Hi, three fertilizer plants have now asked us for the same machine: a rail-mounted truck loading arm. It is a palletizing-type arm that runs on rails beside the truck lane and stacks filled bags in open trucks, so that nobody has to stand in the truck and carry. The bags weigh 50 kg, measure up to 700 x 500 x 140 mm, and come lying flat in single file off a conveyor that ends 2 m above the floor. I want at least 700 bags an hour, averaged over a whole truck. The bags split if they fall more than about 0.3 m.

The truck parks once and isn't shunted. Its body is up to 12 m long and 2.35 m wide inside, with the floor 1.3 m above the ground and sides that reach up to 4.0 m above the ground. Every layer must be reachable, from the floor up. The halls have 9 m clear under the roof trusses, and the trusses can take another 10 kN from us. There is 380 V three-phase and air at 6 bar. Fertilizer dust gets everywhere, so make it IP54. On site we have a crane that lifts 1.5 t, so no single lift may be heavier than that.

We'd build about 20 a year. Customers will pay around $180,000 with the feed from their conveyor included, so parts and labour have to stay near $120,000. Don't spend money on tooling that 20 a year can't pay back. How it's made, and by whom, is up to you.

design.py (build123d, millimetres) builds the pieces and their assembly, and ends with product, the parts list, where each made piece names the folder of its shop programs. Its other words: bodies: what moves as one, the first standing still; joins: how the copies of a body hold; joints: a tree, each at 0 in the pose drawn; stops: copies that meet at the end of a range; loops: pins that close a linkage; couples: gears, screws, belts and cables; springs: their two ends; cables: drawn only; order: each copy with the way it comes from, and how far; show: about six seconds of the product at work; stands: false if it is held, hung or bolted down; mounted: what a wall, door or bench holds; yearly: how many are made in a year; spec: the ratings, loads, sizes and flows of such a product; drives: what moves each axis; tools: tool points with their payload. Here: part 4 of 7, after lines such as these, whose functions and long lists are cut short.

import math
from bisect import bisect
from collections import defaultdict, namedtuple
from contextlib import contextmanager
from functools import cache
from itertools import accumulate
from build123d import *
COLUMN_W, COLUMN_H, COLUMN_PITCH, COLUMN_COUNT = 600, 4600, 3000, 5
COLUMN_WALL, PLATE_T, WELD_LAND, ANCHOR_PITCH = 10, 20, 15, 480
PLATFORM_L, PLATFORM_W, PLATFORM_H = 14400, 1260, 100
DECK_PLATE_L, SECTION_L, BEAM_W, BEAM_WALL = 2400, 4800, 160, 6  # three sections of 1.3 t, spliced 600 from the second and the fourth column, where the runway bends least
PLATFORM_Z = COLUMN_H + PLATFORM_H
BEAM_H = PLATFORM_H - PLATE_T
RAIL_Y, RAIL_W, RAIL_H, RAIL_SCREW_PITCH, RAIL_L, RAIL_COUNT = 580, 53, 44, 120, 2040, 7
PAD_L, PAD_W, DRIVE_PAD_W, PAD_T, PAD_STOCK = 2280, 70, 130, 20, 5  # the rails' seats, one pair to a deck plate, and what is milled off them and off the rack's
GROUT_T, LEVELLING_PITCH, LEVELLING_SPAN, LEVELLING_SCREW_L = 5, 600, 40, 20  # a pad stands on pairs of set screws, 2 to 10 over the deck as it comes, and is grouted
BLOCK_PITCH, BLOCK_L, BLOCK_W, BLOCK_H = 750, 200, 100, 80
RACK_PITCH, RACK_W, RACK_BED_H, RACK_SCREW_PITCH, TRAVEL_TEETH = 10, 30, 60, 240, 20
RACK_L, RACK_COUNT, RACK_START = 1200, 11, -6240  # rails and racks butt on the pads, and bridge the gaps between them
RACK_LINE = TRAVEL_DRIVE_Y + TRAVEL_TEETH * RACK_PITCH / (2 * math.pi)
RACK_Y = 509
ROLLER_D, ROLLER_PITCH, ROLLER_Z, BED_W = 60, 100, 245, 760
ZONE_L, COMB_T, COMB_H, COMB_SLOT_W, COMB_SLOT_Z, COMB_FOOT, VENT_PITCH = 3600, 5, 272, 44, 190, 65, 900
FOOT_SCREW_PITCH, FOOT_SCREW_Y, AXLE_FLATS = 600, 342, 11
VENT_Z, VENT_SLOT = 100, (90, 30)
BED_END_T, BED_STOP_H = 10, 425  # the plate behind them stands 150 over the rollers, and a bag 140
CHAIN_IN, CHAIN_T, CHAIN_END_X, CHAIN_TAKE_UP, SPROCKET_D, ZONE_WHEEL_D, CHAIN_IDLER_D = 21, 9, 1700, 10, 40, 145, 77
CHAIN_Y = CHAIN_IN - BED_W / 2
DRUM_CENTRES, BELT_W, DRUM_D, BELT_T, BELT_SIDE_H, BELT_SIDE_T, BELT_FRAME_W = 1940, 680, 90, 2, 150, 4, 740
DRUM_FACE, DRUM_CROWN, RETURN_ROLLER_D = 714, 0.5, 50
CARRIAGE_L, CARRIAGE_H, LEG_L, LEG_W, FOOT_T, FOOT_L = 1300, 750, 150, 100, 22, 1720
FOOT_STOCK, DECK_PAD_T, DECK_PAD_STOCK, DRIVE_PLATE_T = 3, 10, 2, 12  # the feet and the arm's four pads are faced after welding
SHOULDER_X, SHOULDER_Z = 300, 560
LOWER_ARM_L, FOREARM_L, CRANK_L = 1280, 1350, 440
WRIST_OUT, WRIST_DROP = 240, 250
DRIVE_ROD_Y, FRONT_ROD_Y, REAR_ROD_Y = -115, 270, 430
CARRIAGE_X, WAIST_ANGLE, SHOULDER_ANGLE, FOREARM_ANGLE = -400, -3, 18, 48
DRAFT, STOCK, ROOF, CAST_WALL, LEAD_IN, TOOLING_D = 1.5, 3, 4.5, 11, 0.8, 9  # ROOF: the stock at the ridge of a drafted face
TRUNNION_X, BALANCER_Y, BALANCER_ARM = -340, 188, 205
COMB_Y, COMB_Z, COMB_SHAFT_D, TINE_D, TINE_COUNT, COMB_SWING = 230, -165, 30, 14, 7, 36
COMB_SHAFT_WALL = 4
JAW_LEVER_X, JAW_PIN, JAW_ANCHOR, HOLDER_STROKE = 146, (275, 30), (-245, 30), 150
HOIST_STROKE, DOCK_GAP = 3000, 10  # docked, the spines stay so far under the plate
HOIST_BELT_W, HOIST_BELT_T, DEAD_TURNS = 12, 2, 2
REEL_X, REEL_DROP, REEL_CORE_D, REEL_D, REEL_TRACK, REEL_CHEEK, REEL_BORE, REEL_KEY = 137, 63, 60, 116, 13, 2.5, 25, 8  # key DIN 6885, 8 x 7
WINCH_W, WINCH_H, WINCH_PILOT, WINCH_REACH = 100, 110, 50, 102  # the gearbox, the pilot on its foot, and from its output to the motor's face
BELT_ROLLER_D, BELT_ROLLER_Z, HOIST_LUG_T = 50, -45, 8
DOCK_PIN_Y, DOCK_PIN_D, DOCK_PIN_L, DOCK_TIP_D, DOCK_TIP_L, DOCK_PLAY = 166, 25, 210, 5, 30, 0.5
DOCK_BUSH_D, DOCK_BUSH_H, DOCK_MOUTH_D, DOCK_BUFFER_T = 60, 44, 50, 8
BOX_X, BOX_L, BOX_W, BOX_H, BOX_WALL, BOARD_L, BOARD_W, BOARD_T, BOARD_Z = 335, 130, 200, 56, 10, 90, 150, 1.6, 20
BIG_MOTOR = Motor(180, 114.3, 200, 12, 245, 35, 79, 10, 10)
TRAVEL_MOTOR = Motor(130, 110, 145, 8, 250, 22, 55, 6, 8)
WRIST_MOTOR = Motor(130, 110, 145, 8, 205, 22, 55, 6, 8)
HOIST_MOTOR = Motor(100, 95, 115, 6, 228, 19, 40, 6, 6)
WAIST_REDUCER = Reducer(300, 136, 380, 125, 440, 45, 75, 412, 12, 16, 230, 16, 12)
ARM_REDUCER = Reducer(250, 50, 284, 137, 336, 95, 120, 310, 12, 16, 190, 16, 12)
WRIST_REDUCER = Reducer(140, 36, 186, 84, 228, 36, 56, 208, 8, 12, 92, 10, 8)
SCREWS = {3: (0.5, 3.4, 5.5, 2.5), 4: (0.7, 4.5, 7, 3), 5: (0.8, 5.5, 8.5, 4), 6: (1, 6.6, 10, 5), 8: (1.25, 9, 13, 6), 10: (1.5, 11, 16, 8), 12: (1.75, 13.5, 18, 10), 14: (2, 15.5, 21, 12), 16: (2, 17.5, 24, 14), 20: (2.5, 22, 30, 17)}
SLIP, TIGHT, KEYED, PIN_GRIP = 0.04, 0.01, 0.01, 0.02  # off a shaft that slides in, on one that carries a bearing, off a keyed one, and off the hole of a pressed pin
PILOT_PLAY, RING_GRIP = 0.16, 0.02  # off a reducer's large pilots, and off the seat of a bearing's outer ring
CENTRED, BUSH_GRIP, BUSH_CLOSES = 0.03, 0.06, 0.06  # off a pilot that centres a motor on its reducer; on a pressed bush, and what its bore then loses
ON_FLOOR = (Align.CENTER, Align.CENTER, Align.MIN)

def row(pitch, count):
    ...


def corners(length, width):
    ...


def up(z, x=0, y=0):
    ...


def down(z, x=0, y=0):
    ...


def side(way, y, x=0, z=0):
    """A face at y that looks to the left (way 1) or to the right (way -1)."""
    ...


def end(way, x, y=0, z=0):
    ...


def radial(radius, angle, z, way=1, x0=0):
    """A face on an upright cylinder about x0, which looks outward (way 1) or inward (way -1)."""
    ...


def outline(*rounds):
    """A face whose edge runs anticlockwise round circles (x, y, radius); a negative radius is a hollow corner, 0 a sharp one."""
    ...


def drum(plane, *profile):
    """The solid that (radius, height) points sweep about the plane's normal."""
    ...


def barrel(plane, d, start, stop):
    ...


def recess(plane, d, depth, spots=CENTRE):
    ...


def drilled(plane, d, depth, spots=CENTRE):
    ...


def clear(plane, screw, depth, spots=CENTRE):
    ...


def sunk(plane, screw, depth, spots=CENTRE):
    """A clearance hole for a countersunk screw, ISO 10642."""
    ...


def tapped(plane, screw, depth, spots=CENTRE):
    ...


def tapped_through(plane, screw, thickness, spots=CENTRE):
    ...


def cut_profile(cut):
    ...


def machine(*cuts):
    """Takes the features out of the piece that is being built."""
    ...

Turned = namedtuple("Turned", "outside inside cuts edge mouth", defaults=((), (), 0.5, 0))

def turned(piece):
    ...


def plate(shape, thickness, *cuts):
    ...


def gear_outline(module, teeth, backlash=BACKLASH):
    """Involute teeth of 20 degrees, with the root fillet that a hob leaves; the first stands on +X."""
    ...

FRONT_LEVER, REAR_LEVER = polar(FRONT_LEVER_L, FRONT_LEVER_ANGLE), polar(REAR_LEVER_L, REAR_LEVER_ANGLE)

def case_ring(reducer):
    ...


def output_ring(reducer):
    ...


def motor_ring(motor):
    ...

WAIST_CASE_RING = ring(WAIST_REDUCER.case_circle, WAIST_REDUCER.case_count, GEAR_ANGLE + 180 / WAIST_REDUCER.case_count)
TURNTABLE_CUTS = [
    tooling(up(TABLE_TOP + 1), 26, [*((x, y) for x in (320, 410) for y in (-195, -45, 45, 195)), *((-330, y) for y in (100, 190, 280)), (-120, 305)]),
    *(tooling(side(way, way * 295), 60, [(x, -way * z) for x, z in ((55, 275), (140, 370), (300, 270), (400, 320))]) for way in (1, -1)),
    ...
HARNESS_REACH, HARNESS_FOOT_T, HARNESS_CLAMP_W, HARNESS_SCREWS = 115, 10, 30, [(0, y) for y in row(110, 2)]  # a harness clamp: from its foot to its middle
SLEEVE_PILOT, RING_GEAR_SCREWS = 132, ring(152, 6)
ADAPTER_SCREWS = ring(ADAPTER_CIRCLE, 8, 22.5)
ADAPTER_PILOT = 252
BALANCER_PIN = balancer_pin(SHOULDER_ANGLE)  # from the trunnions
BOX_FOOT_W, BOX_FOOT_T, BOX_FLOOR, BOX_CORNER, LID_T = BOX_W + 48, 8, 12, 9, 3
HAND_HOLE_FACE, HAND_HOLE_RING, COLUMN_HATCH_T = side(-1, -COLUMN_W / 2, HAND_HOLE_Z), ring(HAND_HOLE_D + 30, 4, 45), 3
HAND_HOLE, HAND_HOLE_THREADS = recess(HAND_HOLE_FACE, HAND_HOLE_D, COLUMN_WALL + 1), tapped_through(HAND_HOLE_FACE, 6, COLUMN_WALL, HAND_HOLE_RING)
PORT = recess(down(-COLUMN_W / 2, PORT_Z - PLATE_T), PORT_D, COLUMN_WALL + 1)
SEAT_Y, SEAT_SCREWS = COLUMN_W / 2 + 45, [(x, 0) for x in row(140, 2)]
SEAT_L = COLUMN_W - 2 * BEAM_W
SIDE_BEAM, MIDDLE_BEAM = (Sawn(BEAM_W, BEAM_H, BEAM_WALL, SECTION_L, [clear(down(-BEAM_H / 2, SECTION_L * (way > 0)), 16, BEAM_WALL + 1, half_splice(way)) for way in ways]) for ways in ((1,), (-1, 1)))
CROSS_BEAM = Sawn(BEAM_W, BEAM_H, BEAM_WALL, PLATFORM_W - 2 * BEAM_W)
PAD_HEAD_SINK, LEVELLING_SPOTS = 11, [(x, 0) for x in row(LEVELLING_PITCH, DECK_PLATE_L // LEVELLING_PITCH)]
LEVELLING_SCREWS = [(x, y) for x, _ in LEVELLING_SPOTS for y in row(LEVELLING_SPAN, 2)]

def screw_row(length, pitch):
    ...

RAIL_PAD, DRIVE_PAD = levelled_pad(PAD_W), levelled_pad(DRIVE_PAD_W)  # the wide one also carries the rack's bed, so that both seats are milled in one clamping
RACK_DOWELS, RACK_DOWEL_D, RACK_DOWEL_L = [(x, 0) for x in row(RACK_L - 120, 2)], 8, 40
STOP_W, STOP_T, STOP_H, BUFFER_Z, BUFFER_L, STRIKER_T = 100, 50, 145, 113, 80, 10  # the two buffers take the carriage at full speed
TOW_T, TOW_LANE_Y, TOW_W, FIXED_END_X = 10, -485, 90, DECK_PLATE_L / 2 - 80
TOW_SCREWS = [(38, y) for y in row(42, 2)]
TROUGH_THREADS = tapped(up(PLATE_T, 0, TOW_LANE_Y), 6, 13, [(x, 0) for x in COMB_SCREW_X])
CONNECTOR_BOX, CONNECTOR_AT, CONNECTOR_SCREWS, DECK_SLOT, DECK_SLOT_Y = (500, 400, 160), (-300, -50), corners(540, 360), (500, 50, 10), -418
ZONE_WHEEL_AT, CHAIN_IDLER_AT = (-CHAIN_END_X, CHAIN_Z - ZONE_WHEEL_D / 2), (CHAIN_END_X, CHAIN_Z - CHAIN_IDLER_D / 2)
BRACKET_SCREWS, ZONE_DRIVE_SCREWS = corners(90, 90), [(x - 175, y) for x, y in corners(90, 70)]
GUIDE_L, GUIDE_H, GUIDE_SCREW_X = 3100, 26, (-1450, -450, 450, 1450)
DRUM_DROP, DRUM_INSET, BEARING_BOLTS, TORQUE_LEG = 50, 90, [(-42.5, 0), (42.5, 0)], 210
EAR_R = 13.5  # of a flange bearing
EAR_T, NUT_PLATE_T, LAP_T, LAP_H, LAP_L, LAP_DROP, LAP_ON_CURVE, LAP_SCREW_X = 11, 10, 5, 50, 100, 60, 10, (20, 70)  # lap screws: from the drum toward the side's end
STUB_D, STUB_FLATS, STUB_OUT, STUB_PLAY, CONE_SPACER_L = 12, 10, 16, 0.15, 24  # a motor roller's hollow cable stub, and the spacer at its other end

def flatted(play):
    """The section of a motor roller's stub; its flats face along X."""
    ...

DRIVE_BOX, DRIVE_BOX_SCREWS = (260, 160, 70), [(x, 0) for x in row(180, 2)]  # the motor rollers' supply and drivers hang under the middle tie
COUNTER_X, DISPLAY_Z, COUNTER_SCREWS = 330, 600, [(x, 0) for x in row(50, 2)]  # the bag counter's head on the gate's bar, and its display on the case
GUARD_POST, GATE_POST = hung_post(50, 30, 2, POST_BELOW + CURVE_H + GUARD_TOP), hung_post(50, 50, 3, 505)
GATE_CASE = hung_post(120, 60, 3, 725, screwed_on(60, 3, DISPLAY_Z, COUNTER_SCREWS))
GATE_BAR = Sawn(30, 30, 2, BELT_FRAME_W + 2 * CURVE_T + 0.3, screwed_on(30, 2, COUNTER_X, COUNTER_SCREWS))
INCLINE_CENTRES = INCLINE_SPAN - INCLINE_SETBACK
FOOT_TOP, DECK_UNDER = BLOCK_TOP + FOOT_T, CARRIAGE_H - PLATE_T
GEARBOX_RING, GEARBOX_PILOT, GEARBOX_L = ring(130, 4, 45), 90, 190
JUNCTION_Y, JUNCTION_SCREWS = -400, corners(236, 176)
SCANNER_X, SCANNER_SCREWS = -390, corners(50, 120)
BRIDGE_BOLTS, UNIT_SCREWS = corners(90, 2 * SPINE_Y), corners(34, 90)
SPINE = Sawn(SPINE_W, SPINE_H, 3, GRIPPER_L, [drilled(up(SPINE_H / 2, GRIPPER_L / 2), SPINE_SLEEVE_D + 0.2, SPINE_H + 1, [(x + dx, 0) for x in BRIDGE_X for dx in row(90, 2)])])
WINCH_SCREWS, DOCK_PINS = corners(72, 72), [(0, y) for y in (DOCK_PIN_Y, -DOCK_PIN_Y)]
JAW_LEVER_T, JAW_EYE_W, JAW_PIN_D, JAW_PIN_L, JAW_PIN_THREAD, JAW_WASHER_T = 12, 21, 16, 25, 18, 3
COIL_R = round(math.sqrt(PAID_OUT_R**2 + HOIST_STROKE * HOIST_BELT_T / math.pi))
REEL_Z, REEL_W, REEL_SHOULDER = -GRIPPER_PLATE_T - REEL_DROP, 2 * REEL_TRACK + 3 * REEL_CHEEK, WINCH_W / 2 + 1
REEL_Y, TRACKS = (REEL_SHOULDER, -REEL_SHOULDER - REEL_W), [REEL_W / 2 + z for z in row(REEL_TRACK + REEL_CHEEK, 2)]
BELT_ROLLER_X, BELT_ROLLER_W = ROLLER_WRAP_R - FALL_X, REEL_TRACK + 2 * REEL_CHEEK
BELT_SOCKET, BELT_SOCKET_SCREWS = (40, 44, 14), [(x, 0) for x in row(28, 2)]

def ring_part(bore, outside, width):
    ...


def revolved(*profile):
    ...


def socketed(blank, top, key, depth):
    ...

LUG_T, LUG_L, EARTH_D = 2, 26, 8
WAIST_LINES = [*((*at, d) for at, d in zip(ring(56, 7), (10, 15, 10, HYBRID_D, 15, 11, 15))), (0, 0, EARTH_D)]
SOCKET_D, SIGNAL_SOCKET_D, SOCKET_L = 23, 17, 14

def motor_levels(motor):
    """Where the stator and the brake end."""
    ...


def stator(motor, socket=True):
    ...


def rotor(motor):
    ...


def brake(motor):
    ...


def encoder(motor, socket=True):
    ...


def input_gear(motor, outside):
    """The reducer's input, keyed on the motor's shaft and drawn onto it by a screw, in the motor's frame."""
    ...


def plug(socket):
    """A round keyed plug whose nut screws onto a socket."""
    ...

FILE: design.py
# Cycloidal reducers: the output face lies on z = 0 and the motor is above.
WAIST_CASE_THREADS = tapped_through(up(WAIST_REDUCER.flange_to), WAIST_REDUCER.case_screw, 30, WAIST_CASE_RING)
WAIST_OUTPUT_THREADS = tapped(down(0), WAIST_REDUCER.output_screw, 30, output_ring(WAIST_REDUCER))
ADAPTER_THREADS = tapped(up(ARM_REDUCER.length), 8, 17, ADAPTER_SCREWS)
SLEEVE_THREADS = tapped_through(up(126), 8, 16, RING_GEAR_SCREWS)


def output_grip(reducer):
    return reducer.length - 35 if reducer is ARM_REDUCER else reducer.length - 16


def reducer_case(reducer, *cuts, play=PILOT_PLAY):
    bore, r, flange = reducer.output / 2 + 0.1, (reducer.case - play) / 2, reducer.flange / 2
    with BuildPart() as part:
        add(revolved((bore, 8), (r - 1, 8), (r, 9), (r, reducer.flange_from), (flange, reducer.flange_from), (flange, reducer.flange_to), (r, reducer.flange_to), (r, reducer.length), (bore, reducer.length)))
        machine(*cuts)
    return part.part


def case_holes(reducer):
    return clear(up(reducer.flange_to), reducer.case_screw, reducer.flange_to - reducer.flange_from, case_ring(reducer))


def reducer_output(reducer, *cuts):
    top, screw = reducer.length - 7, reducer.output_screw
    through = [drilled(up(top), SCREWS[screw][2] + 2, top - output_grip(reducer), output_ring(reducer)), clear(up(top), screw, top, output_ring(reducer))]
    bore = [(reducer.bore, 9.9), (reducer.bore + 10, 10.2), (reducer.bore, top - 20.1)] if cuts else [(reducer.bore, top)]  # the groove is the hollow input's bearing
    return turned(Turned([(reducer.output - PILOT_PLAY, top)], bore, cuts or through))


GEARBOX_FOOT_THREADS, GEARBOX_MOTOR_THREADS = tapped(down(0), 8, 18, GEARBOX_RING), tapped(up(GEARBOX_L), TRAVEL_MOTOR.screw, 15, motor_ring(TRAVEL_MOTOR))
PINION_DROP, OUTPUT_SHAFT_D, OUTPUT_KEY = FOOT_TOP + DRIVE_PLATE_T - RACK_BED_H, 28, 8
OUTPUT_END_THREAD = tapped(down(1 - PINION_DROP), 10, 24)


@cache
def make_travel_gearbox():
    with BuildPart() as case:
        Box(115, 115, 24, align=ON_FLOOR)
        Cylinder(57, GEARBOX_L, align=ON_FLOOR)
        with Locations((0, 0, GEARBOX_L - 20)):
            Box(130, 130, 20, align=ON_FLOOR)
        add(barrel(down(0), GEARBOX_PILOT, 0, 8))
        add([barrel(up(0), 36.2, -8, GEARBOX_L), barrel(up(0), 81, 30, 90), barrel(up(GEARBOX_L), TRAVEL_MOTOR.pilot, -6, 0)], mode=Mode.SUBTRACT)
        machine(GEARBOX_FOOT_THREADS, GEARBOX_MOTOR_THREADS)
    return case.part


@cache
def make_travel_output():
    r, tip, shoulder = (OUTPUT_SHAFT_D - KEYED) / 2, 1 - PINION_DROP, RACK_W - PINION_DROP
    with BuildPart() as output:
        add(revolved((0, tip), (r, tip), (r, shoulder), (18, shoulder), (18, 30.5), (40, 30.5), (40, 89.5), (18, 89.5), (18, 122), (9, 122), (9, 84), (0, 84)))
        with Locations((0, 0, tip + 2)):
            Box(OUTPUT_SHAFT_D / 2 + 3, OUTPUT_KEY - 0.02, RACK_W - 5, align=(Align.MIN, Align.CENTER, Align.MIN))
        machine(OUTPUT_END_THREAD)
    return output.part


@cache
def make_travel_pinion():
    with BuildSketch() as shape:
        add(gear_outline(RACK_PITCH / math.pi, TRAVEL_TEETH, 0.25))
        Circle(OUTPUT_SHAFT_D / 2, mode=Mode.SUBTRACT)
        Rectangle(OUTPUT_SHAFT_D / 2 + 3.3, OUTPUT_KEY + 0.02, align=(Align.MIN, Align.CENTER), mode=Mode.SUBTRACT)
    return plate(shape.sketch, RACK_W)


RACK_HEAD_SINK, RAIL_HEAD_SINK = 9, 20


@cache
def make_rack():
    """Its two dowel holes come as pilot holes, and are drawn as reamed on site."""
    module, line = RACK_PITCH / math.pi, RACK_LINE - RACK_Y
    slope = math.tan(math.radians(20))
    root, tip = RACK_PITCH / 4 - 1.25 * module * slope, RACK_PITCH / 4 + module * slope
    gaps = [(x + dx, line + dy * module) for x in row(RACK_PITCH, RACK_L // RACK_PITCH) for dx, dy in ((-tip, -1), (-root, 1.25), (root, 1.25), (tip, -1))]
    half, holes = RACK_L / 2, screw_row(RACK_L, RACK_SCREW_PITCH)
    with BuildSketch() as shape:
        Polygon((-half, line - module), *gaps, (half, line - module), (half, RACK_W / 2), (-half, RACK_W / 2), align=None)
    return plate(shape.sketch, RACK_W, drilled(up(RACK_W), 14.5, RACK_HEAD_SINK, holes), clear(up(RACK_W), 8, RACK_W, holes), drilled(up(RACK_W), RACK_DOWEL_D - PIN_GRIP, RACK_W, RACK_DOWELS))


def rail_section(play):
    half = [(RAIL_W / 2 + play, -play), (RAIL_W / 2 + play, 12 + play), (19 + play, 19 + play), (19 + play, 25 - play), (RAIL_W / 2 + play, 32 - play), (RAIL_W / 2 + play, 39 + play), (21.5 + play, RAIL_H + play)]
    return Plane.YZ * Face(Wire.make_polygon(half + [(-y, z) for y, z in half[::-1]]))


@cache
def make_rail():
    holes = screw_row(RAIL_L, RAIL_SCREW_PITCH)
    with BuildPart() as rail:
        extrude(rail_section(0), amount=RAIL_L / 2, both=True)
        machine(drilled(up(RAIL_H), 23, RAIL_HEAD_SINK, holes), clear(up(RAIL_H), 14, RAIL_H, holes))
    return rail.part


def grout(bar):
    """Poured under a pad once it is level. The screws are waxed."""
    with BuildSketch() as shape:
        Rectangle(bar.length, bar.width)
    return plate(shape.sketch, GROUT_T, drilled(up(GROUT_T, 0, (bar.width - PAD_W) / 2), 10.4, GROUT_T, LEVELLING_SPOTS + LEVELLING_SCREWS))


@cache
def make_rail_grout():
    return grout(RAIL_PAD)


@cache
def make_drive_grout():
    return grout(DRIVE_PAD)


BLOCK_THREADS = tapped(up(BLOCK_H), 12, 20, corners(95, 75))


@cache
def make_guide_block():
    with BuildPart() as guide:
        with Locations((0, 0, 13)):
            Box(BLOCK_L - 44, BLOCK_W, BLOCK_H - 13, align=ON_FLOOR)
            Box(BLOCK_L, BLOCK_W - 4, BLOCK_H - 16, align=ON_FLOOR)
        extrude(rail_section(0.04), amount=BLOCK_L, both=True, mode=Mode.SUBTRACT)
        machine(BLOCK_THREADS)
    return guide.part


@cache
def make_buffer():
    return revolved((0, -16), (6, -16), (6, 0), (40, 0), (40, BUFFER_L - 10), (33, BUFFER_L), (0, BUFFER_L))


# Conveyor parts: Z is the axle, with its middle at 0 in the bed's rollers and the drums, and its end at 0 in the cones and the return rollers.
@cache
def make_roller_axle():
    with BuildPart() as axle:
        with BuildSketch():
            RegularPolygon(AXLE_FLATS / 2, 6, major_radius=False)
        extrude(amount=BED_W / 2 + 10, both=True)
        Cylinder(7.5, BED_W - 0.2)
    return axle.part


@cache
def make_roller():
    """The shell with its bearings, and the sprocket to its root circle."""
    r, half, teeth = ROLLER_D / 2, BED_W / 2 - 3, SPROCKET_D / 2
    return revolved((7.55, -half), (teeth, -half), (teeth, CHAIN_Y + 14), (r, CHAIN_Y + 14), (r, half), (7.55, half), (7.55, half - 14), (r - 2, half - 14), (r - 2, CHAIN_Y + 28), (7.55, CHAIN_Y + 28))


@cache
def make_brake_roller():
    """Its shell has no bearings and no sprocket, and is fast on the axle."""
    r, half = ROLLER_D / 2, BED_W / 2 - 3
    with BuildPart() as roller:
        add(make_roller_axle())
        add(revolved((7, CHAIN_Y + 14), (r, CHAIN_Y + 14), (r, half), (7, half), (7, half - 14), (r - 4, half - 14), (r - 4, CHAIN_Y + 28), (7, CHAIN_Y + 28)))
    return roller.part


def band(rounds, thickness, width):
    with BuildPart() as part:
        with BuildSketch():
            add(outline(*((x, y, r + thickness) for x, y, r in rounds)))
            add(outline(*rounds), mode=Mode.SUBTRACT)
        extrude(amount=width / 2, both=True)
    return part.part


@cache
def make_chain():
    return band([(*ZONE_WHEEL_AT, ZONE_WHEEL_D / 2), (*CHAIN_IDLER_AT, CHAIN_IDLER_D / 2)], CHAIN_T, CHAIN_W)


CHAIN_W = 12
GUIDE_THREADS, IDLER_STUD_THREAD = tapped(down(0), 8, 16, [(x, 0) for x in GUIDE_SCREW_X]), tapped(down(0), 10, 20)


@cache
def make_chain_guide():
    with BuildSketch() as shape:
        Rectangle(GUIDE_L, GUIDE_H)
    return plate(shape.sketch, CHAIN_IN + 8, GUIDE_THREADS)


@cache
def make_idler_stud():
    return turned(Turned([(24, CHAIN_IN + 9)], cuts=[IDLER_STUD_THREAD]))


@cache
def make_chain_idler():
    return ring_part(24.1, CHAIN_IDLER_D, CHAIN_W)


@cache
def make_short_belt():
    return band([(x, 0, DRUM_D / 2) for x in row(DRUM_CENTRES, 2)], BELT_T, BELT_W)


@cache
def make_incline_belt():
    return band([(x, 0, DRUM_D / 2) for x in row(INCLINE_CENTRES, 2)], BELT_T, BELT_W)


def worm_gearmotor(start):
    """A worm box from that height on, with its motor lying toward -X."""
    with BuildPart() as unit:
        with BuildSketch(up(start)):
            with Locations((0, 8)):
                RectangleRounded(116, 132, 14)
        extrude(amount=76)
        add(drum(end(-1, -58, 22, start + 50), (0, 0), (45, 0), (45, 18), (48, 22), (48, 170), (51, 170), (51, 215), (42, 226), (0, 226)))
        with Locations((-140, 22, start + 106)):
            Box(70, 60, 30)
        add(barrel(up(start), 40.2, 0, 76), mode=Mode.SUBTRACT)
    return unit.part


ZONE_DRIVE_THREADS, TORQUE_LEG_THREAD = tapped(down(0), 8, 16, ZONE_DRIVE_SCREWS), tapped(down(0, -TORQUE_LEG), 8, 16)


@cache
def make_zone_gearmotor():
    with BuildPart() as unit:
        add(worm_gearmotor(44))
        with BuildSketch(up(36)):
            with Locations((-90, 0)):
                RectangleRounded(296, 100, 10)
            Circle(20.1, mode=Mode.SUBTRACT)
        extrude(amount=8)
        add([barrel(up(0, *at), 18, 0, 36) for at in ZONE_DRIVE_SCREWS])
        machine(ZONE_DRIVE_THREADS)
    return unit.part


@cache
def make_zone_sprocket():
    return turned(Turned([(ZONE_WHEEL_D, CHAIN_W), (40, 120 - CHAIN_IN - CHAIN_W / 2)]))


@cache
def make_belt_gearmotor():
    with BuildPart() as unit:
        add(worm_gearmotor(46))
        add(barrel(up(0, -TORQUE_LEG), 26, 0, 70))
        add(barrel(up(46), 90.2, 25.9, 50.1), mode=Mode.SUBTRACT)
        machine(TORQUE_LEG_THREAD)
    return unit.part


@cache
def make_belt_drive_sleeve():
    with BuildPart() as sleeve:
        add(turned(Turned([(40, 26), (90, 24), (40, 26)], [(COMB_SHAFT_D + KEYED, 76)], edge=0)))
        Box(COMB_SHAFT_D / 2 + 3.3, DRUM_KEY[1] + 0.02, 76, align=(Align.MIN, Align.CENTER, Align.MIN), mode=Mode.SUBTRACT)
    return sleeve.part


DRUM_KEY = (7, 8, 56)
DRUM_KEY_AT = Pos(COMB_SHAFT_D / 2 - 0.5, 0, -BELT_FRAME_W / 2 - 88)


@cache
def make_drum_key():
    with BuildPart() as key:
        Box(*DRUM_KEY)
    return key.part


def belt_drum(stub):
    """Its outer quarters taper, so that the belt keeps to the middle."""
    r, shaft, face, journal = DRUM_D / 2, COMB_SHAFT_D / 2, DRUM_FACE / 2, BELT_FRAME_W / 2 + 42
    with BuildPart() as part:
        add(revolved((0, -journal - stub), (shaft, -journal - stub), (shaft, -face), (r - DRUM_CROWN, -face), (r, -face / 2), (r, face / 2), (r - DRUM_CROWN, face), (shaft, face), (shaft, journal), (0, journal)))
        if stub:
            add(Rot(0, 0, 180) * DRUM_KEY_AT * make_drum_key(), mode=Mode.SUBTRACT)
    return part.part


@cache
def make_head_drum():
    return belt_drum(84)


@cache
def make_tail_drum():
    return belt_drum(0)


CONE_THREADS = [tapped(down(0), 8, 16), tapped(up(BELT_FRAME_W), 8, 16)]


@cache
def make_cone_axle():
    return turned(Turned([(14, BELT_FRAME_W)], cuts=CONE_THREADS))


def tapered(start):
    radius = lambda z: 25 + 18 * (z - 5) / (BELT_FRAME_W - 10)
    return revolved((7.05, start), (radius(start), start), (radius(BELT_FRAME_W - 5), BELT_FRAME_W - 5), (7.05, BELT_FRAME_W - 5))


@cache
def make_cone_roller():
    return tapered(5)


@cache
def make_motor_cone_roller():
    return tapered(CONE_SPACER_L + 5)


MOTOR_CONE_THREAD = tapped(down(CONE_SPACER_L), 8, 16)


@cache
def make_motor_cone_axle():
    """The lead leaves through the hollow stub, whose flats take the motor's torque."""
    with BuildPart() as axle:
        add(revolved((0, CONE_SPACER_L), (7, CONE_SPACER_L), (7, BELT_FRAME_W - 4), (10, BELT_FRAME_W - 4), (10, BELT_FRAME_W - 0.1), (0, BELT_FRAME_W - 0.1)))
        extrude(up(BELT_FRAME_W - 1) * flatted(0), amount=STUB_OUT + 1)
        machine(MOTOR_CONE_THREAD, drilled(up(BELT_FRAME_W + STUB_OUT), 6, 50))
    return axle.part


@cache
def make_cone_spacer():
    return ring_part(8.4, 16, CONE_SPACER_L)


@cache
def make_return_roller():
    return revolved((7.05, 5), (RETURN_ROLLER_D / 2, 5), (RETURN_ROLLER_D / 2, BELT_FRAME_W - 5), (7.05, BELT_FRAME_W - 5))


DRIVE_BOX_THREADS = tapped(up(0), 6, 12, DRIVE_BOX_SCREWS)


@cache
def make_roller_drive_box():
    with BuildPart() as box:
        Box(*DRIVE_BOX, align=(Align.CENTER, Align.CENTER, Align.MAX))
        machine(DRIVE_BOX_THREADS)
    return box.part


COUNTER_THREADS, COUNTER_EYE, DISPLAY_BOX = tapped(down(0), 6, 12, COUNTER_SCREWS), (0, -60, 125), (110, 150, 70)


@cache
def make_counter_head():
    with BuildPart() as head:
        Box(80, GATE_BAR.width, 18, align=ON_FLOOR)
        add(barrel(up(0), 20, 18, 85))
        add(barrel(side(-1, 0, 0, 70), 16, 0, 40))
        add(drum(up(0, *COUNTER_EYE[:2]), (0, 24), (30, 24), (30, 20), (35, 20), (35, 110), (20, COUNTER_EYE[2]), (0, COUNTER_EYE[2])))
        machine(COUNTER_THREADS)
    return head.part


@cache
def make_counter_display():
    with BuildPart() as display:
        Box(*DISPLAY_BOX, align=ON_FLOOR)
        fillet(display.edges().filter_by(Axis.Z), 8)
        with BuildSketch(up(DISPLAY_BOX[2], 15)):
            RectangleRounded(45, 110, 3)
        extrude(amount=-2, mode=Mode.SUBTRACT)
        machine(COUNTER_THREADS)
    return display.part


BUTTON_BOX, BUTTON_THREADS = (76, 44, 50), tapped(down(0), 8, 14, [(x, 0) for x in row(LAP_SCREW_X[1] - LAP_SCREW_X[0], 2)])


@cache
def make_stop_button():
    with BuildPart() as button:
        Box(*BUTTON_BOX, align=ON_FLOOR)
        add(drum(up(BUTTON_BOX[2]), (0, 0), (12, 0), (12, 14), (20, 14), (20, 22), (14, 27), (0, 28)))
        machine(BUTTON_THREADS)
    return button.part


COLLAR_SCREW = Plane((0, COMB_SHAFT_D / 2 + 8, 31.5), (1, 0, 0), (0, 1, 0))
COLLAR_THREAD = tapped(COLLAR_SCREW, 6, 9)


@cache
def make_flange_bearing():
    with BuildPart() as housing:
        extrude(outline((*BEARING_BOLTS[0], EAR_R), (0, 0, 35), (*BEARING_BOLTS[1], EAR_R), (0, 0, 35)), amount=EAR_T)
        Cylinder(32, 26, align=ON_FLOOR)
        Cylinder(20.05, 26, align=ON_FLOOR, mode=Mode.SUBTRACT)
        machine(clear(up(EAR_T), 10, EAR_T, BEARING_BOLTS))
    return housing.part


@cache
def make_bearing_insert():
    with BuildPart() as insert:
        add(revolved((COMB_SHAFT_D / 2, 2), (20, 2), (20, 26.5), (23, 26.5), (23, 36), (COMB_SHAFT_D / 2, 36)))
        machine(COLLAR_THREAD)
    return insert.part


# Air cylinders: the jaw cylinder runs along Z from its rear eye, and is drawn pushed out.
JAW_L = math.dist(JAW_ANCHOR, JAW_PIN)
JAW_BARREL_END, JAW_PORTS = 290, (95, 272)


@cache
def make_jaw_cylinder():
    with BuildPart() as cylinder:
        add(revolved((0, 14), (10, 14), (10, 66), (30, 76), (30, 108), (27.5, 108), (27.5, 258), (30, 258), (30, JAW_BARREL_END), (10.05, JAW_BARREL_END), (10.05, 260.5), (25, 260.5), (25, 109.5), (0, 109.5)))
        add([barrel(side(1, 0), 36, -JAW_EYE_W / 2, JAW_EYE_W / 2), *(barrel(end(1, 0, 0, z), 16, 28, 44) for z in JAW_PORTS)])
        add(barrel(side(1, 0), JAW_PIN_D + 0.05, -20, 20), mode=Mode.SUBTRACT)
    return cylinder.part


@cache
def make_jaw_rod():
    with BuildPart() as rod:
        add(revolved((0, 235), (24.95, 235), (24.95, 260), (10, 260), (10, JAW_L - 14), (0, JAW_L - 14)))
        add(barrel(side(1, 0, 0, JAW_L), 40, -JAW_EYE_W / 2, JAW_EYE_W / 2))
        add(barrel(side(1, 0, 0, JAW_L), JAW_PIN_D + 0.05, -20, 20), mode=Mode.SUBTRACT)
    return rod.part


@cache
def make_jaw_pin():
    """ISO 7379"""
    grip = JAW_PIN_L
    return socketed(revolved((0, -JAW_PIN_THREAD), (6, -JAW_PIN_THREAD), (6, 0), (JAW_PIN_D / 2, 0), (JAW_PIN_D / 2, grip), (12, grip), (12, grip + 11), (0, grip + 11)), grip + 11, 8, 6)


HOLDER_L, HOLDER_PLATE_Z = HOLDER_STROKE + 50, -HOLDER_STROKE - 72
HOLDER_THREADS, HOLDER_PLATE_THREADS = tapped(up(0), 8, 14, UNIT_SCREWS), tapped_through(down(HOLDER_PLATE_Z), 8, 12, UNIT_SCREWS)


@cache
def make_holder_cylinder():
    with BuildPart() as cylinder:
        with BuildSketch():
            RectangleRounded(54, 120, 5)
        extrude(amount=-HOLDER_L)
        add([barrel(down(0), 40, 11.5, HOLDER_STROKE + 32.5), barrel(down(0), 16.1, 20, HOLDER_L), *(barrel(down(0, 0, y), 16.1, 10, HOLDER_L) for y in (-43, 43))], mode=Mode.SUBTRACT)
        machine(HOLDER_THREADS)
    return cylinder.part


@cache
def make_holder_slide():
    with BuildPart() as slide:
        with Locations((0, 0, HOLDER_PLATE_Z)):
            Box(52, 116, 12, align=ON_FLOOR)
        add([barrel(down(0), 39.9, 12, 32), *(barrel(down(0, 0, y), 16, 14, -HOLDER_PLATE_Z) for y in (-43, 0, 43))])
        machine(HOLDER_PLATE_THREADS)
    return slide.part


UNIT_THREADS = tapped(down(0), 8, 14, UNIT_SCREWS)


@cache
def make_valve_island():
    with BuildPart() as island:
        Box(90, 170, 28, align=ON_FLOOR)
        with Locations(*((0, y, 28) for y in row(26, 6))):
            Box(84, 22, 30, align=ON_FLOOR)
        machine(UNIT_THREADS)
    return island.part


@cache
def make_sensor_box():
    with BuildPart() as box:
        Box(70, 170, 28, align=ON_FLOOR)
        with Locations(*((x, y, 28) for x in row(32, 2) for y in row(36, 4))):
            Cylinder(8, 14, align=ON_FLOOR)
        machine(UNIT_THREADS)
    return box.part


# The hoist motor's drive lies along its +X side. The hood has the sockets for the hybrid cable and the gripper's bus, and a thread for a clamp.
HOOD_X, HOOD_W, HOOD_Z = 92, 70, (30, 84)
HOOD_SOCKETS = [(up(HOOD_Z[1], HOOD_X - 15, y), d) for y, d in zip(row(42, 2), (SIGNAL_SOCKET_D, SOCKET_D))]
HOOD_THREAD = tapped(side(1, HOOD_W / 2, HOOD_X - 22, HOOD_Z[1] - 10), 6, 12)


@cache
def make_hoist_drive():
    flank, (start, stop) = HOIST_MOTOR.flange / 2 - 5, HOOD_Z
    with BuildPart() as case:
        with BuildSketch(Plane.XZ):
            rear = motor_levels(HOIST_MOTOR)[1]
            Polygon((flank, start), (HOOD_X, start), (HOOD_X, stop), (flank + 17, stop), (flank + 17, rear), (flank, rear), align=None)
        extrude(amount=HOOD_W / 2, both=True)
        add([barrel(at, d, 0, SOCKET_L) for at, d in HOOD_SOCKETS])
        machine(HOOD_THREAD)
    return case.part


# The hoist's gearbox: its output runs through it along Y, the motor lies toward -X, and its foot looks up.
WINCH_FACE = Plane((-WINCH_REACH, 0, 0), (0, 0, -1), (-1, 0, 0))
WINCH_MOTOR_THREADS, WINCH_INPUT_D, WINCH_JOURNAL_D = tapped(WINCH_FACE, HOIST_MOTOR.screw, 12, motor_ring(HOIST_MOTOR)), 30, 32


@cache
def make_hoist_gearbox():
    with BuildPart() as case:
        with Locations((0, 0, REEL_DROP - WINCH_H)):
            Box(WINCH_W, WINCH_W, WINCH_H, align=ON_FLOOR)
        with BuildSketch(WINCH_FACE):
            RectangleRounded(HOIST_MOTOR.flange, HOIST_MOTOR.flange, 6)
        extrude(amount=-16)
        add([barrel(WINCH_FACE, 84, -WINCH_REACH, 0), barrel(up(REEL_DROP), WINCH_PILOT, 0, 4)])
        chamfer(case.edges().sort_by(Axis.Z)[-1], LEAD_IN)
        add([barrel(WINCH_FACE, HOIST_MOTOR.pilot, -6, 0), barrel(WINCH_FACE, WINCH_INPUT_D + 0.2, -WINCH_REACH, 0), barrel(side(1, 0), WINCH_JOURNAL_D + 0.1, -WINCH_W, WINCH_W), barrel(side(1, 0), 81, 7.5, 26.5)],
            mode=Mode.SUBTRACT)
        machine(WINCH_MOTOR_THREADS, clear(up(REEL_DROP), 8, WINCH_H, WINCH_SCREWS))
    return case.part


@cache
def make_hoist_output():
    with BuildPart() as output:
        add([barrel(side(1, 0), *size) for size in ((REEL_BORE - KEYED, REEL_Y[1], -REEL_Y[1]), (WINCH_JOURNAL_D, -REEL_SHOULDER, REEL_SHOULDER), (80, 8, 26))])
        with Locations(*((0, y + REEL_W / 2, 0) for y in REEL_Y)):
            Box(REEL_BORE / 2 + 3, REEL_W - 2, REEL_KEY - 0.02, align=(Align.MIN, Align.CENTER, Align.CENTER))
    return output.part


BELT_TAB_T = 2.5


@cache
def make_hoist_belt():
    """The turns that lie on the reel, as one ring, with the countersunk hole of its end tab on +X"""
    tab = radial(REEL_CORE_D / 2 + BELT_TAB_T, 0, 0)
    with BuildPart() as coil:
        Cylinder(COIL_R, HOIST_BELT_W)
        Cylinder(REEL_CORE_D / 2, HOIST_BELT_W, mode=Mode.SUBTRACT)
        machine(sunk(tab, 4, BELT_TAB_T + 1))
    return coil.part


ROLLER_STUD_THREAD = tapped(down(-1), 8, 15)


@cache
def make_belt_roller_stud():
    """The inner rings of the roller's bearings on their sleeve, which stands 1 proud of the roller."""
    with BuildPart() as stud:
        add(revolved((0, -1), (10, -1), (10, 4), (14, 4), (14, BELT_ROLLER_W - 4), (10, BELT_ROLLER_W - 4), (10, BELT_ROLLER_W), (0, BELT_ROLLER_W)))
        machine(ROLLER_STUD_THREAD)
    return stud.part


@cache
def make_belt_roller():
    cheek = BELT_ROLLER_D + 8, REEL_CHEEK
    return turned(Turned([cheek, (BELT_ROLLER_D, REEL_TRACK), cheek], [(20.1, 3.9), (28.1, BELT_ROLLER_W - 7.8), (20.1, 3.9)], edge=0))


@cache
def make_dock_buffer():
    return ring_part(DOCK_PIN_D - 1, DOCK_BUSH_D, DOCK_BUFFER_T)


BELT_SOCKET_THREADS = tapped_through(down(0), 6, BELT_SOCKET[2], BELT_SOCKET_SCREWS)


@cache
def make_belt_socket():
    """The belt is drawn round its wedge until the gripper hangs level. The wedge is left off"""
    with BuildPart() as socket:
        Box(*BELT_SOCKET, align=ON_FLOOR)
        with Locations((0, 0, BELT_SOCKET[2] / 2)):
            Box(REEL_TRACK, BELT_SOCKET[1], 2 * HOIST_BELT_T, mode=Mode.SUBTRACT)
        machine(BELT_SOCKET_THREADS)
    return socket.part


JUNCTION_LUG_T, JUNCTION_L, JUNCTION_W, JUNCTION_H, GLAND_D, GLAND_L, GLAND_SPREAD = 6, 216, 150, 170, 28, 25, 1.6
# The junction box hangs lid down. Its glands: the waist's harness, opened out; the energy chain's lines and earth; the scanner, the travel encoder and the travel motor
WAIST_GLANDS = [end(1, JUNCTION_L / 2, -GLAND_SPREAD * x, HARNESS_REACH - GLAND_SPREAD * y) for x, y, _ in WAIST_LINES]
CHAIN_GLANDS = [end(-1, -JUNCTION_L / 2, -row(36, 4)[k], z) for z, places in ((110, (1, 2, 3)), (145, (0, 1, 2, 3)), (110, (0,)), (75, (3,))) for k in places]
CARRIAGE_GLANDS = [side(-1, -JUNCTION_W / 2, x, z) for x, z in ((-92, 90), (-60, 90), (-92, 130))]


@cache
def make_carriage_junction():
    with BuildPart() as box:
        Box(JUNCTION_L + 40, JUNCTION_W + 46, JUNCTION_LUG_T, align=ON_FLOOR)
        Box(JUNCTION_L, JUNCTION_W, JUNCTION_H, align=ON_FLOOR)
        add([barrel(at, GLAND_D, 0, GLAND_L) for at in WAIST_GLANDS + CHAIN_GLANDS + CARRIAGE_GLANDS])
        machine(clear(up(JUNCTION_LUG_T), 6, JUNCTION_LUG_T, JUNCTION_SCREWS))
    return box.part


# Rows of eleven and ten glands for the machine's cables, and three for the cabinet's conduits
CONNECTOR_GLANDS = [[side(1, CONNECTOR_BOX[1] / 2, x, z) for x in row(40, 12)[1:count + 1]] for z, count in ((60, 11), (110, 10))]
CONDUIT_D, CONDUIT_GLAND_L = 54, 40
CONDUIT_GLANDS = [end(-1, -CONNECTOR_BOX[0] / 2, CONNECTOR_AT[1] - y, 110) for y in row(80, 3)]


@cache
def make_connector_box():
    with BuildPart() as box:
        Box(CONNECTOR_BOX[0] + 70, CONNECTOR_BOX[1], JUNCTION_LUG_T, align=ON_FLOOR)
        Box(*CONNECTOR_BOX, align=ON_FLOOR)
        add([barrel(at, GLAND_D, 0, GLAND_L) for glands in CONNECTOR_GLANDS for at in glands])
        add([barrel(at, CONDUIT_D + 14, 0, CONDUIT_GLAND_L) for at in CONDUIT_GLANDS])
        machine(clear(up(JUNCTION_LUG_T), 8, JUNCTION_LUG_T, CONNECTOR_SCREWS))
    return box.part


SCANNER_H = 56


@cache
def make_bag_scanner():
    with BuildPart() as scanner:
        Box(70, 140, JUNCTION_LUG_T, align=ON_FLOOR)
        Box(70, 100, SCANNER_H, align=ON_FLOOR)
        machine(clear(up(JUNCTION_LUG_T), 6, JUNCTION_LUG_T, SCANNER_SCREWS))
    return scanner.part


ENERGY_CHAIN_W, ENERGY_CHAIN_H, ENERGY_CHAIN_R, CHAIN_END_FLOOR = 60, 50, 105, 4  # eleven cables and hoses fill a little over half of it


TROUGH_W, TROUGH_H, TROUGH_WALL, TROUGH_FLOOR, GLIDE_BAR, TROUGH_WINDOW = ENERGY_CHAIN_W + 4, 95, 2.5, 5, (10, 8), (90, 350)  # the window lets the cables in, from the section's start
TROUGH_FLOAT, TROUGH_TOW_HOLE = 3, 7  # a section is fixed by its last screw; the others lie in countersunk slots that give so much each way

def trough(*cuts):
    *sliding, fixed = TROUGH_THREADS.spots
    hole = sunk(up(TROUGH_FLOOR), 6, TROUGH_FLOOR, [fixed])
    (head, _), (shank, sink) = cut_profile(hole)[1:3]
    with BuildPart() as part:
        Box(DECK_PLATE_L, TROUGH_W + 2 * TROUGH_WALL, TROUGH_H, align=ON_FLOOR)
        with Locations((0, 0, TROUGH_FLOOR)):
            Box(DECK_PLATE_L, TROUGH_W, TROUGH_H, align=ON_FLOOR, mode=Mode.SUBTRACT)
        for radius, depth, taper in ((head, -sink, 45), (shank, TROUGH_FLOOR, 0)):
            with BuildSketch(down(TROUGH_FLOOR)):
                with Locations(*sliding):
                    SlotCenterToCenter(2 * TROUGH_FLOAT, 2 * radius)
            extrude(amount=depth, taper=taper, mode=Mode.SUBTRACT)
        machine(hole, *cuts)
    return part.part


@cache
def make_trough():
    return trough(drilled(up(TROUGH_FLOOR, FIXED_END_X), TROUGH_TOW_HOLE, TROUGH_FLOOR, TOW_SCREWS))


@cache
def make_glide_trough():
    """Beyond the fixed end the upper run glides on two bars, level with the top of the lower run."""
    with BuildPart() as part:
        add(trough())
        with Locations(*((0, y, TROUGH_FLOOR + ENERGY_CHAIN_H - GLIDE_BAR[1]) for y in row(TROUGH_W - GLIDE_BAR[0], 2))):
            Box(DECK_PLATE_L, *GLIDE_BAR, align=ON_FLOOR)
        with BuildSketch(side(1, TROUGH_W / 2, (sum(TROUGH_WINDOW) - DECK_PLATE_L) / 2, TROUGH_FLOOR + (ENERGY_CHAIN_H - GLIDE_BAR[1]) / 2)):
            RectangleRounded(TROUGH_WINDOW[1] - TROUGH_WINDOW[0], ENERGY_CHAIN_H - GLIDE_BAR[1] - 2, 10)
        extrude(amount=TROUGH_WALL, mode=Mode.SUBTRACT)
    return part.part


@cache
def make_chain_end():
    with BuildPart() as bracket:
        Box(40, ENERGY_CHAIN_W, ENERGY_CHAIN_H, align=ON_FLOOR)
        with Locations((15, 0)):
            Box(70, ENERGY_CHAIN_W, CHAIN_END_FLOOR, align=ON_FLOOR)
        with Locations((0, 0, CHAIN_END_FLOOR)):
            Box(40, ENERGY_CHAIN_W - 2 * CHAIN_END_FLOOR, ENERGY_CHAIN_H - 2 * CHAIN_END_FLOOR, align=ON_FLOOR, mode=Mode.SUBTRACT)
        machine(clear(up(CHAIN_END_FLOOR), 6, CHAIN_END_FLOOR, TOW_SCREWS))
    return bracket.part


# Units on the outside of the roller bed, each with its bracket: Y is up and Z outward
BRACKET_THREADS, EYE_HEIGHT, HOME_REACH = tapped_through(down(0), 8, 12, BRACKET_SCREWS), 230, -TOW_LANE_Y - TOW_W / 2 - 6 - BED_W / 2 - COMB_T
TOW_Z = TROUGH_FLOOR + 2 * ENERGY_CHAIN_R - TOW_T  # the chain's moving end rides one loop's height above the trough's floor


def bracketed(*solids):
    with BuildPart() as unit:
        Box(116, 116, 12, align=ON_FLOOR)
        add(list(solids))
        machine(BRACKET_THREADS)
    return unit.part


@cache
def make_photo_eye():
    """Its stem stands off the comb plate, and so passes the end of a roller's axle."""
    return bracketed(Pos(-15, 0, 8) * Solid.make_box(30, EYE_HEIGHT - 25, 10), Pos(-10, EYE_HEIGHT - 25, 8) * Solid.make_box(20, 50, 37))


@cache
def make_home_switch():
    high = TOW_Z + TOW_T / 2 - VENT_Z
    return bracketed(Pos(-20, 0, 0) * Solid.make_box(40, high + 20, 10), barrel(up(0, 0, high), 30, 0, HOME_REACH))


def tube_plug(tube):
    """A ribbed plastic plug, with its rim on the tube's end."""
    with BuildPart() as plug:
        with BuildSketch():
            RectangleRounded(tube.width, tube.height, 2 * tube.wall)
        extrude(amount=3)
        with BuildSketch():
            RectangleRounded(tube.width - 2 * tube.wall + 0.04, tube.height - 2 * tube.wall + 0.04, tube.wall)
            offset(amount=-1.5, mode=Mode.SUBTRACT)
        extrude(amount=-12)
    return plug.part


@cache
def make_side_beam_plug():
    return tube_plug(SIDE_BEAM)


@cache
def make_guard_post_plug():
    return tube_plug(GUARD_POST)


@cache
def make_gate_post_plug():
    return tube_plug(GATE_POST)


@cache
def make_gate_case_plug():
    return tube_plug(GATE_CASE)


@cache
def make_spine_plug():
    return tube_plug(SPINE)


@cache
def make_comb_plug():
    rib = COMB_SHAFT_D / 2 - COMB_SHAFT_WALL + 0.02
    return revolved((0, 0), (rib - 1.5, 0), (rib - 1.5, -12), (rib - 1, -12), (rib, -11), (rib, 0), (COMB_SHAFT_D / 2, 0), (COMB_SHAFT_D / 2, 3), (0, 3))


@cache
def make_gland():
    return revolved((5.1, -9), (8, -9), (8, 0), (11, 0), (11, 5), (10, 5), (10, 20), (7, 25), (5.1, 25))


STANDOFF_L = BOARD_Z - BOX_FLOOR
STANDOFF_THREAD = tapped(up(STANDOFF_L), 3, 6)


@cache
def make_standoff():
    with BuildPart() as standoff:
        with BuildSketch():
            RegularPolygon(2.75, 6, major_radius=False)
        extrude(amount=STANDOFF_L)
        add(barrel(down(0), 3, 0, 5))
        machine(STANDOFF_THREAD)
    return standoff.part


@cache
def make_arm_stator():
    return stator(BIG_MOTOR)


@cache
def make_arm_rotor():
    return rotor(BIG_MOTOR)


@cache
def make_arm_brake():
    return brake(BIG_MOTOR)


@cache
def make_arm_encoder():
    return encoder(BIG_MOTOR)


@cache
def make_travel_stator():
    return stator(TRAVEL_MOTOR)


@cache
def make_travel_rotor():
    return rotor(TRAVEL_MOTOR)


@cache
def make_travel_brake():
    return brake(TRAVEL_MOTOR)


@cache
def make_travel_encoder():
    return encoder(TRAVEL_MOTOR)


@cache
def make_wrist_stator():
    return stator(WRIST_MOTOR)


@cache
def make_wrist_rotor():
    return rotor(WRIST_MOTOR)


@cache
def make_wrist_brake():
    return brake(WRIST_MOTOR)


@cache
def make_wrist_encoder():
    return encoder(WRIST_MOTOR)


@cache
def make_hoist_stator():
    return stator(HOIST_MOTOR, socket=False)


@cache
def make_hoist_rotor():
    return rotor(HOIST_MOTOR)


@cache
def make_hoist_brake():
    return brake(HOIST_MOTOR)


@cache
def make_hoist_encoder():
    return encoder(HOIST_MOTOR, socket=False)


@cache
def make_hoist_input():
    return input_gear(HOIST_MOTOR, WINCH_INPUT_D)


@cache
def make_power_plug():
    return plug(SOCKET_D)


@cache
def make_signal_plug():
    return plug(SIGNAL_SOCKET_D)


@cache
def make_waist_reducer_case():
    return reducer_case(WAIST_REDUCER, WAIST_CASE_THREADS)


@cache
def make_waist_reducer_output():
    return reducer_output(WAIST_REDUCER, WAIST_OUTPUT_THREADS)


@cache
def make_waist_reducer_input():
    return turned(Turned([(WAIST_REDUCER.bore + 9, 10), (WAIST_REDUCER.bore - 0.2, 100), (170, 16), (SLEEVE_PILOT - SLIP, 14)], [(108, 140)], [SLEEVE_THREADS]))


@cache
def make_arm_reducer_case():
    return reducer_case(ARM_REDUCER, case_holes(ARM_REDUCER), ADAPTER_THREADS, recess(up(ARM_REDUCER.length), ADAPTER_PILOT, 5))


@cache
def make_arm_reducer_output():
    return reducer_output(ARM_REDUCER)


@cache
def make_arm_input_gear():
    return input_gear(BIG_MOTOR, ARM_REDUCER.bore - 2)


@cache
def make_wrist_reducer_case():
    return reducer_case(WRIST_REDUCER, case_holes(WRIST_REDUCER), play=CENTRED)


@cache
def make_wrist_reducer_output():
    return reducer_output(WRIST_REDUCER)


@cache
def make_wrist_input_gear():
    return input_gear(WRIST_MOTOR, WRIST_REDUCER.bore - 2)


@cache
def make_travel_input():
    return input_gear(TRAVEL_MOTOR, 34)


# ================================================================ Assembly: where each copy stands, what it moves with, and how it goes in

AT, BODIES, JOINS, JOINTS, LOOPS, COUPLES, DRIVES, STOPS = defaultdict(list), defaultdict(list), [], [], [], [], [], []
ORDER = []
STEPS = [ORDER]
X, Y, Z = (1, 0, 0), (0, 1, 0), (0, 0, 1)
WORLD, FLIP, STAND_UP = Location(), Rot(180, 0, 0), Rot(0, -90, 0)
SCREW_LENGTHS = (6, 8, 10, 12, 16, *range(20, 70, 5), *range(70, 170, 10))


def point(frame, *at):
    return [round(v, 4) for v in (frame * Pos(*at)).position]


def heading(frame, way):
    return [round(v, 12) + 0.0 for v in (Location((0, 0, 0), frame.orientation) * Pos(*way)).position]


def back(way):
    return tuple(-v for v in way)


def place(name, body, *frames):
    copies = [f"{name}-{len(AT[name]) + k + 1}" for k in range(len(frames))]
    AT[name] += frames
    BODIES[body] += copies
    return copies


def put(copies, frame=WORLD, way=Z, travel=60):
    STEPS[-1].append({"put": copies, "from": heading(frame, way), "travel": travel})
    return copies


def steer(copies, frame, *moves):
    """Puts copies in by several straight moves, given from their place outward."""
    STEPS[-1].append({"put": copies, "path": [heading(frame, move) for move in moves]})


def fit(name, body, *frames, way=Z, travel=60):
    """Places copies, and puts each in along its own axis."""
    copies, ways = place(name, body, *frames), defaultdict(list)
    for copy, frame in zip(copies, frames):
        ways[tuple(heading(frame, way))].append(copy)
    for direction, together in ways.items():
        put(together, WORLD, direction, travel)
    return copies


def join(how, copies, others):
    JOINS.extend([copy, other, how] for copy in copies for other in others)
    return copies


@contextmanager
def aside(group):
    """What is built up on the bench first."""
    STEPS.append([])
    yield ["@" + group]
    ORDER.append({"group": group, "steps": STEPS.pop()})


def spots(frame, cut, above=0):
    return [frame * cut.plane.location * Pos(x, y, above) for x, y in cut.spots]


def screws(body, frame, thread, grip, kind="Screw", beyond=5):
    """The longest stock screws that the tapped holes take, through so much grip."""
    reach = min(thread.depth - 2 * SCREWS[thread.d][0], 1.75 * thread.d)
    length = max(n for n in SCREW_LENGTHS if n <= grip + reach)
    return fit(f"{kind} M{thread.d}x{length}", body, *spots(frame, thread, grip), travel=length + beyond)


def bolts(body, frames, grip, m=8):
    """Screws with self-locking nuts."""
    length = min(n for n in SCREW_LENGTHS if n >= grip + 1.2 * m)
    fit(f"Screw M{m}x{length}", body, *frames, travel=length + 5)
    fit(f"Lock nut M{m}", body, *(frame * FLIP * Pos(0, 0, grip) for frame in frames), travel=2 * m)


def earth(body, frame, thread, turn=0):
    """A lug under a screw of its own; gives the frame at the end of the lug's barrel."""
    lug = spots(frame, thread)[0] * Rot(0, 0, turn)
    fit("Earth lug", body, lug, travel=10)
    screws(body, frame, thread, LUG_T, beyond=150)
    return lug * Pos(LUG_L, 0, EARTH_D / 2)


def close_tubes(name, body, tube, *ends):
    """Plugs open ends, each given by the copy's number and its far end (1) or near end (-1)."""
    for number, way in ends:
        join("press", fit(f"{name} plug", body, AT[name][number - 1] * end(way, tube.length * (way > 0)).location, travel=20), [f"{name}-{number}"])


def joint(name, on, moves, frame, way=Z, kind="hinge", **more):
    JOINTS.append({"name": name, "type": kind, "on": on, "moves": moves, "at": point(frame, 0, 0, 0), "axis": heading(frame, way), **more})


def spins(body, on, frame):
    joint(body, on, body, frame)


def loop(first, second, frame, way=Y):
    LOOPS.append({"between": [first, second], "at": point(frame, 0, 0, 0), "axis": heading(frame, way)})


def couple(follows, drive, between, **how):
    COUPLES.append({"follows": follows, "drive": drive, "between": between, **how})


def drive(name, by, rated, peak, speed, brake=False):
    DRIVES.append({"joint": name, "by": by, "rated": round(rated, 1), "peak": round(peak, 1), "speed": round(speed), "brake": brake})


def about(limits, pose):
    return [limit - pose for limit in limits]


DECK = Pos(0, 0, PLATFORM_Z)
CAR = DECK * Pos(CARRIAGE_X, 0, 0)
BASE = CAR * Pos(0, 0, CARRIAGE_H + DECK_PAD_T) * Rot(0, 0, -90)
TURN = BASE * Rot(0, 0, WAIST_ANGLE)
SHOULDER = TURN * Pos(SHOULDER_X, 0, SHOULDER_Z)
ARM_LEAN, FOREARM_DIP = Rot(0, SHOULDER_ANGLE - 90, 0), Rot(0, FOREARM_ANGLE, 0)
LOWER, CRANK = SHOULDER * ARM_LEAN, SHOULDER * FOREARM_DIP
ELBOW = LOWER * Pos(LOWER_ARM_L, 0, 0) * ARM_LEAN.inverse()
FORE = ELBOW * FOREARM_DIP
WRIST = FORE * Pos(FOREARM_L, 0, 0) * FOREARM_DIP.inverse()
GRIP = WRIST * Pos(WRIST_OUT, 0, -WRIST_DROP) * Rot(0, 0, 90 - WAIST_ANGLE)
DOCKED = GRIP * Pos(0, 0, -DOCK_GAP)
DRIVE_ROD = CRANK * Pos(-CRANK_L, DRIVE_ROD_Y, 0) * FOREARM_DIP.inverse() * ARM_LEAN
REAR_ROD = SHOULDER * Pos(REAR_LEVER[0], REAR_ROD_Y, REAR_LEVER[1]) * ARM_LEAN
FRONT_ROD = ELBOW * Pos(FRONT_LEVER[0], FRONT_ROD_Y, FRONT_LEVER[1]) * FOREARM_DIP
CAN = TURN * Pos(TRUNNION_X, BALANCER_Y, SHOULDER_Z) * Rot(0, math.degrees(math.atan2(*BALANCER_PIN)), 0)
DECK_PLATES = [DECK * Pos(x, 0, -PLATE_T) for x in row(DECK_PLATE_L, PLATFORM_L // DECK_PLATE_L)]
SLOTTED_PLATE = DECK_PLATES[3]

# Servo motors: rated and peak torque in N m. All run to 3,000 rpm; the 5.5 kW motor has its rated torque up to 1,500.
# The reducers pass 85 % of it, the travel gear 92 %, and a reducer bears 2.5 times its rating at the peak.
MOTOR_SPEED, ARM_TORQUE, TRAVEL_TORQUE, WRIST_TORQUE, EFFICIENCY = 3000 * 6, (35, 88), (9.6, 28), (6.4, 19), 0.85
# At full reach and payload the forearm asks 4.8 kN m; the lower arm asks 7.9 kN m, and 4.3 at most once the balancer has taken its share.
WAIST_RATIO, ARM_RATIO, WRIST_RATIO, TRAVEL_RATIO = 41, 171, 81, 10
WAIST_RATING, ARM_RATING, WRIST_RATING = 4900, 4900, 780
# The hoist's motor has its rated torque up to 3,000 rpm, and runs to 5,000; its gearbox passes 94 %.
HOIST_SPEED, HOIST_TORQUE, HOIST_RATIO, HOIST_RATING, HOIST_EFFICIENCY = 5000 * 6, (8, 24), 20, 150, 0.94


def stand_column(x):
    name, upright_at = "Column" if x else "Riser column", Pos(x, 0, PLATE_T) * STAND_UP
    foot, column = fit("Column plate", "stand", Pos(x, 0, 0)), fit(name, "stand", upright_at, way=X)
    join("weld", column, foot + fit("Column cap", "stand", Pos(x, 0, COLUMN_H - PLATE_T)))
    fit("Column hatch", "stand", upright_at * HAND_HOLE_FACE.location, travel=10)
    screws("stand", upright_at, HAND_HOLE_THREADS, COLUMN_HATCH_T)
    if not x:
        join("press", fit("Port bush", "stand", upright_at * PORT.plane.location, travel=20), column)


def weld_section(middle):
    """A third of the runway. The three are welded in the shop while they are spliced together, and travel apart. Gives the group, and its seat bars."""
    level, within = Pos(0, 0, COLUMN_H + BEAM_H / 2), lambda xs: [x for x in xs if abs(x - middle) < SECTION_L / 2]
    cross_beam = lambda x: fit("Cross beam", "stand", level * Pos(x, -CROSS_BEAM.length / 2, 0) * Rot(0, 0, 90), travel=100)
    columns, seats, plates = within(row(COLUMN_PITCH, COLUMN_COUNT)), [], []
    with aside(f"runway {middle:g}") as group:
        beams = [fit("Side beam" if middle else "Middle beam", "stand", level * Pos(middle, y, 0) * Rot(0, 0, 180 * (middle > 0)) * Pos(-SECTION_L / 2, 0, 0))[0] for y in row(PLATFORM_W - BEAM_W, 2)]
        places = [x + dx for x in columns for dx in row(COLUMN_W - BEAM_W, 2)] + within(row(COLUMN_PITCH, COLUMN_COUNT - 1) + row(PLATFORM_L - BEAM_W, 2))
        cross = {x: join("weld", cross_beam(x), beams)[0] for x in places}
        for x in columns:
            seats += [Pos(x - SEAT_L / 2, y, COLUMN_H + PLATE_T / 2) for y in (-SEAT_Y, SEAT_Y)]
            join("weld", fit("Seat bar", "stand", *seats[-2:], way=back(Z)), [beam for at, beam in cross.items() if abs(at - x) < COLUMN_W / 2])
        for frame in (frame for frame in DECK_PLATES if within([frame.position.X])):
            under = [beam for x, beam in cross.items() if abs(x - frame.position.X) < DECK_PLATE_L / 2]
            plates += join("weld", fit("Slotted deck plate" if frame is SLOTTED_PLATE else "Deck plate", "stand", frame), beams + under + plates[-1:])
        if middle < 0:
            join("weld", fit("Bed end", "stand", DECK * end(1, -PLATFORM_L / 2).location, way=back(Z)), plates[:1])
            join("weld", put(place("Lap plate", "stand", *lap_plates(-1)), WORLD, back(X)), ["Bed end-1"])
        if middle > 0:
            join("weld", fit("Bed stop", "stand", DECK * end(1, PLATFORM_L / 2 - BED_END_T).location), plates[-1:])
    return group, seats
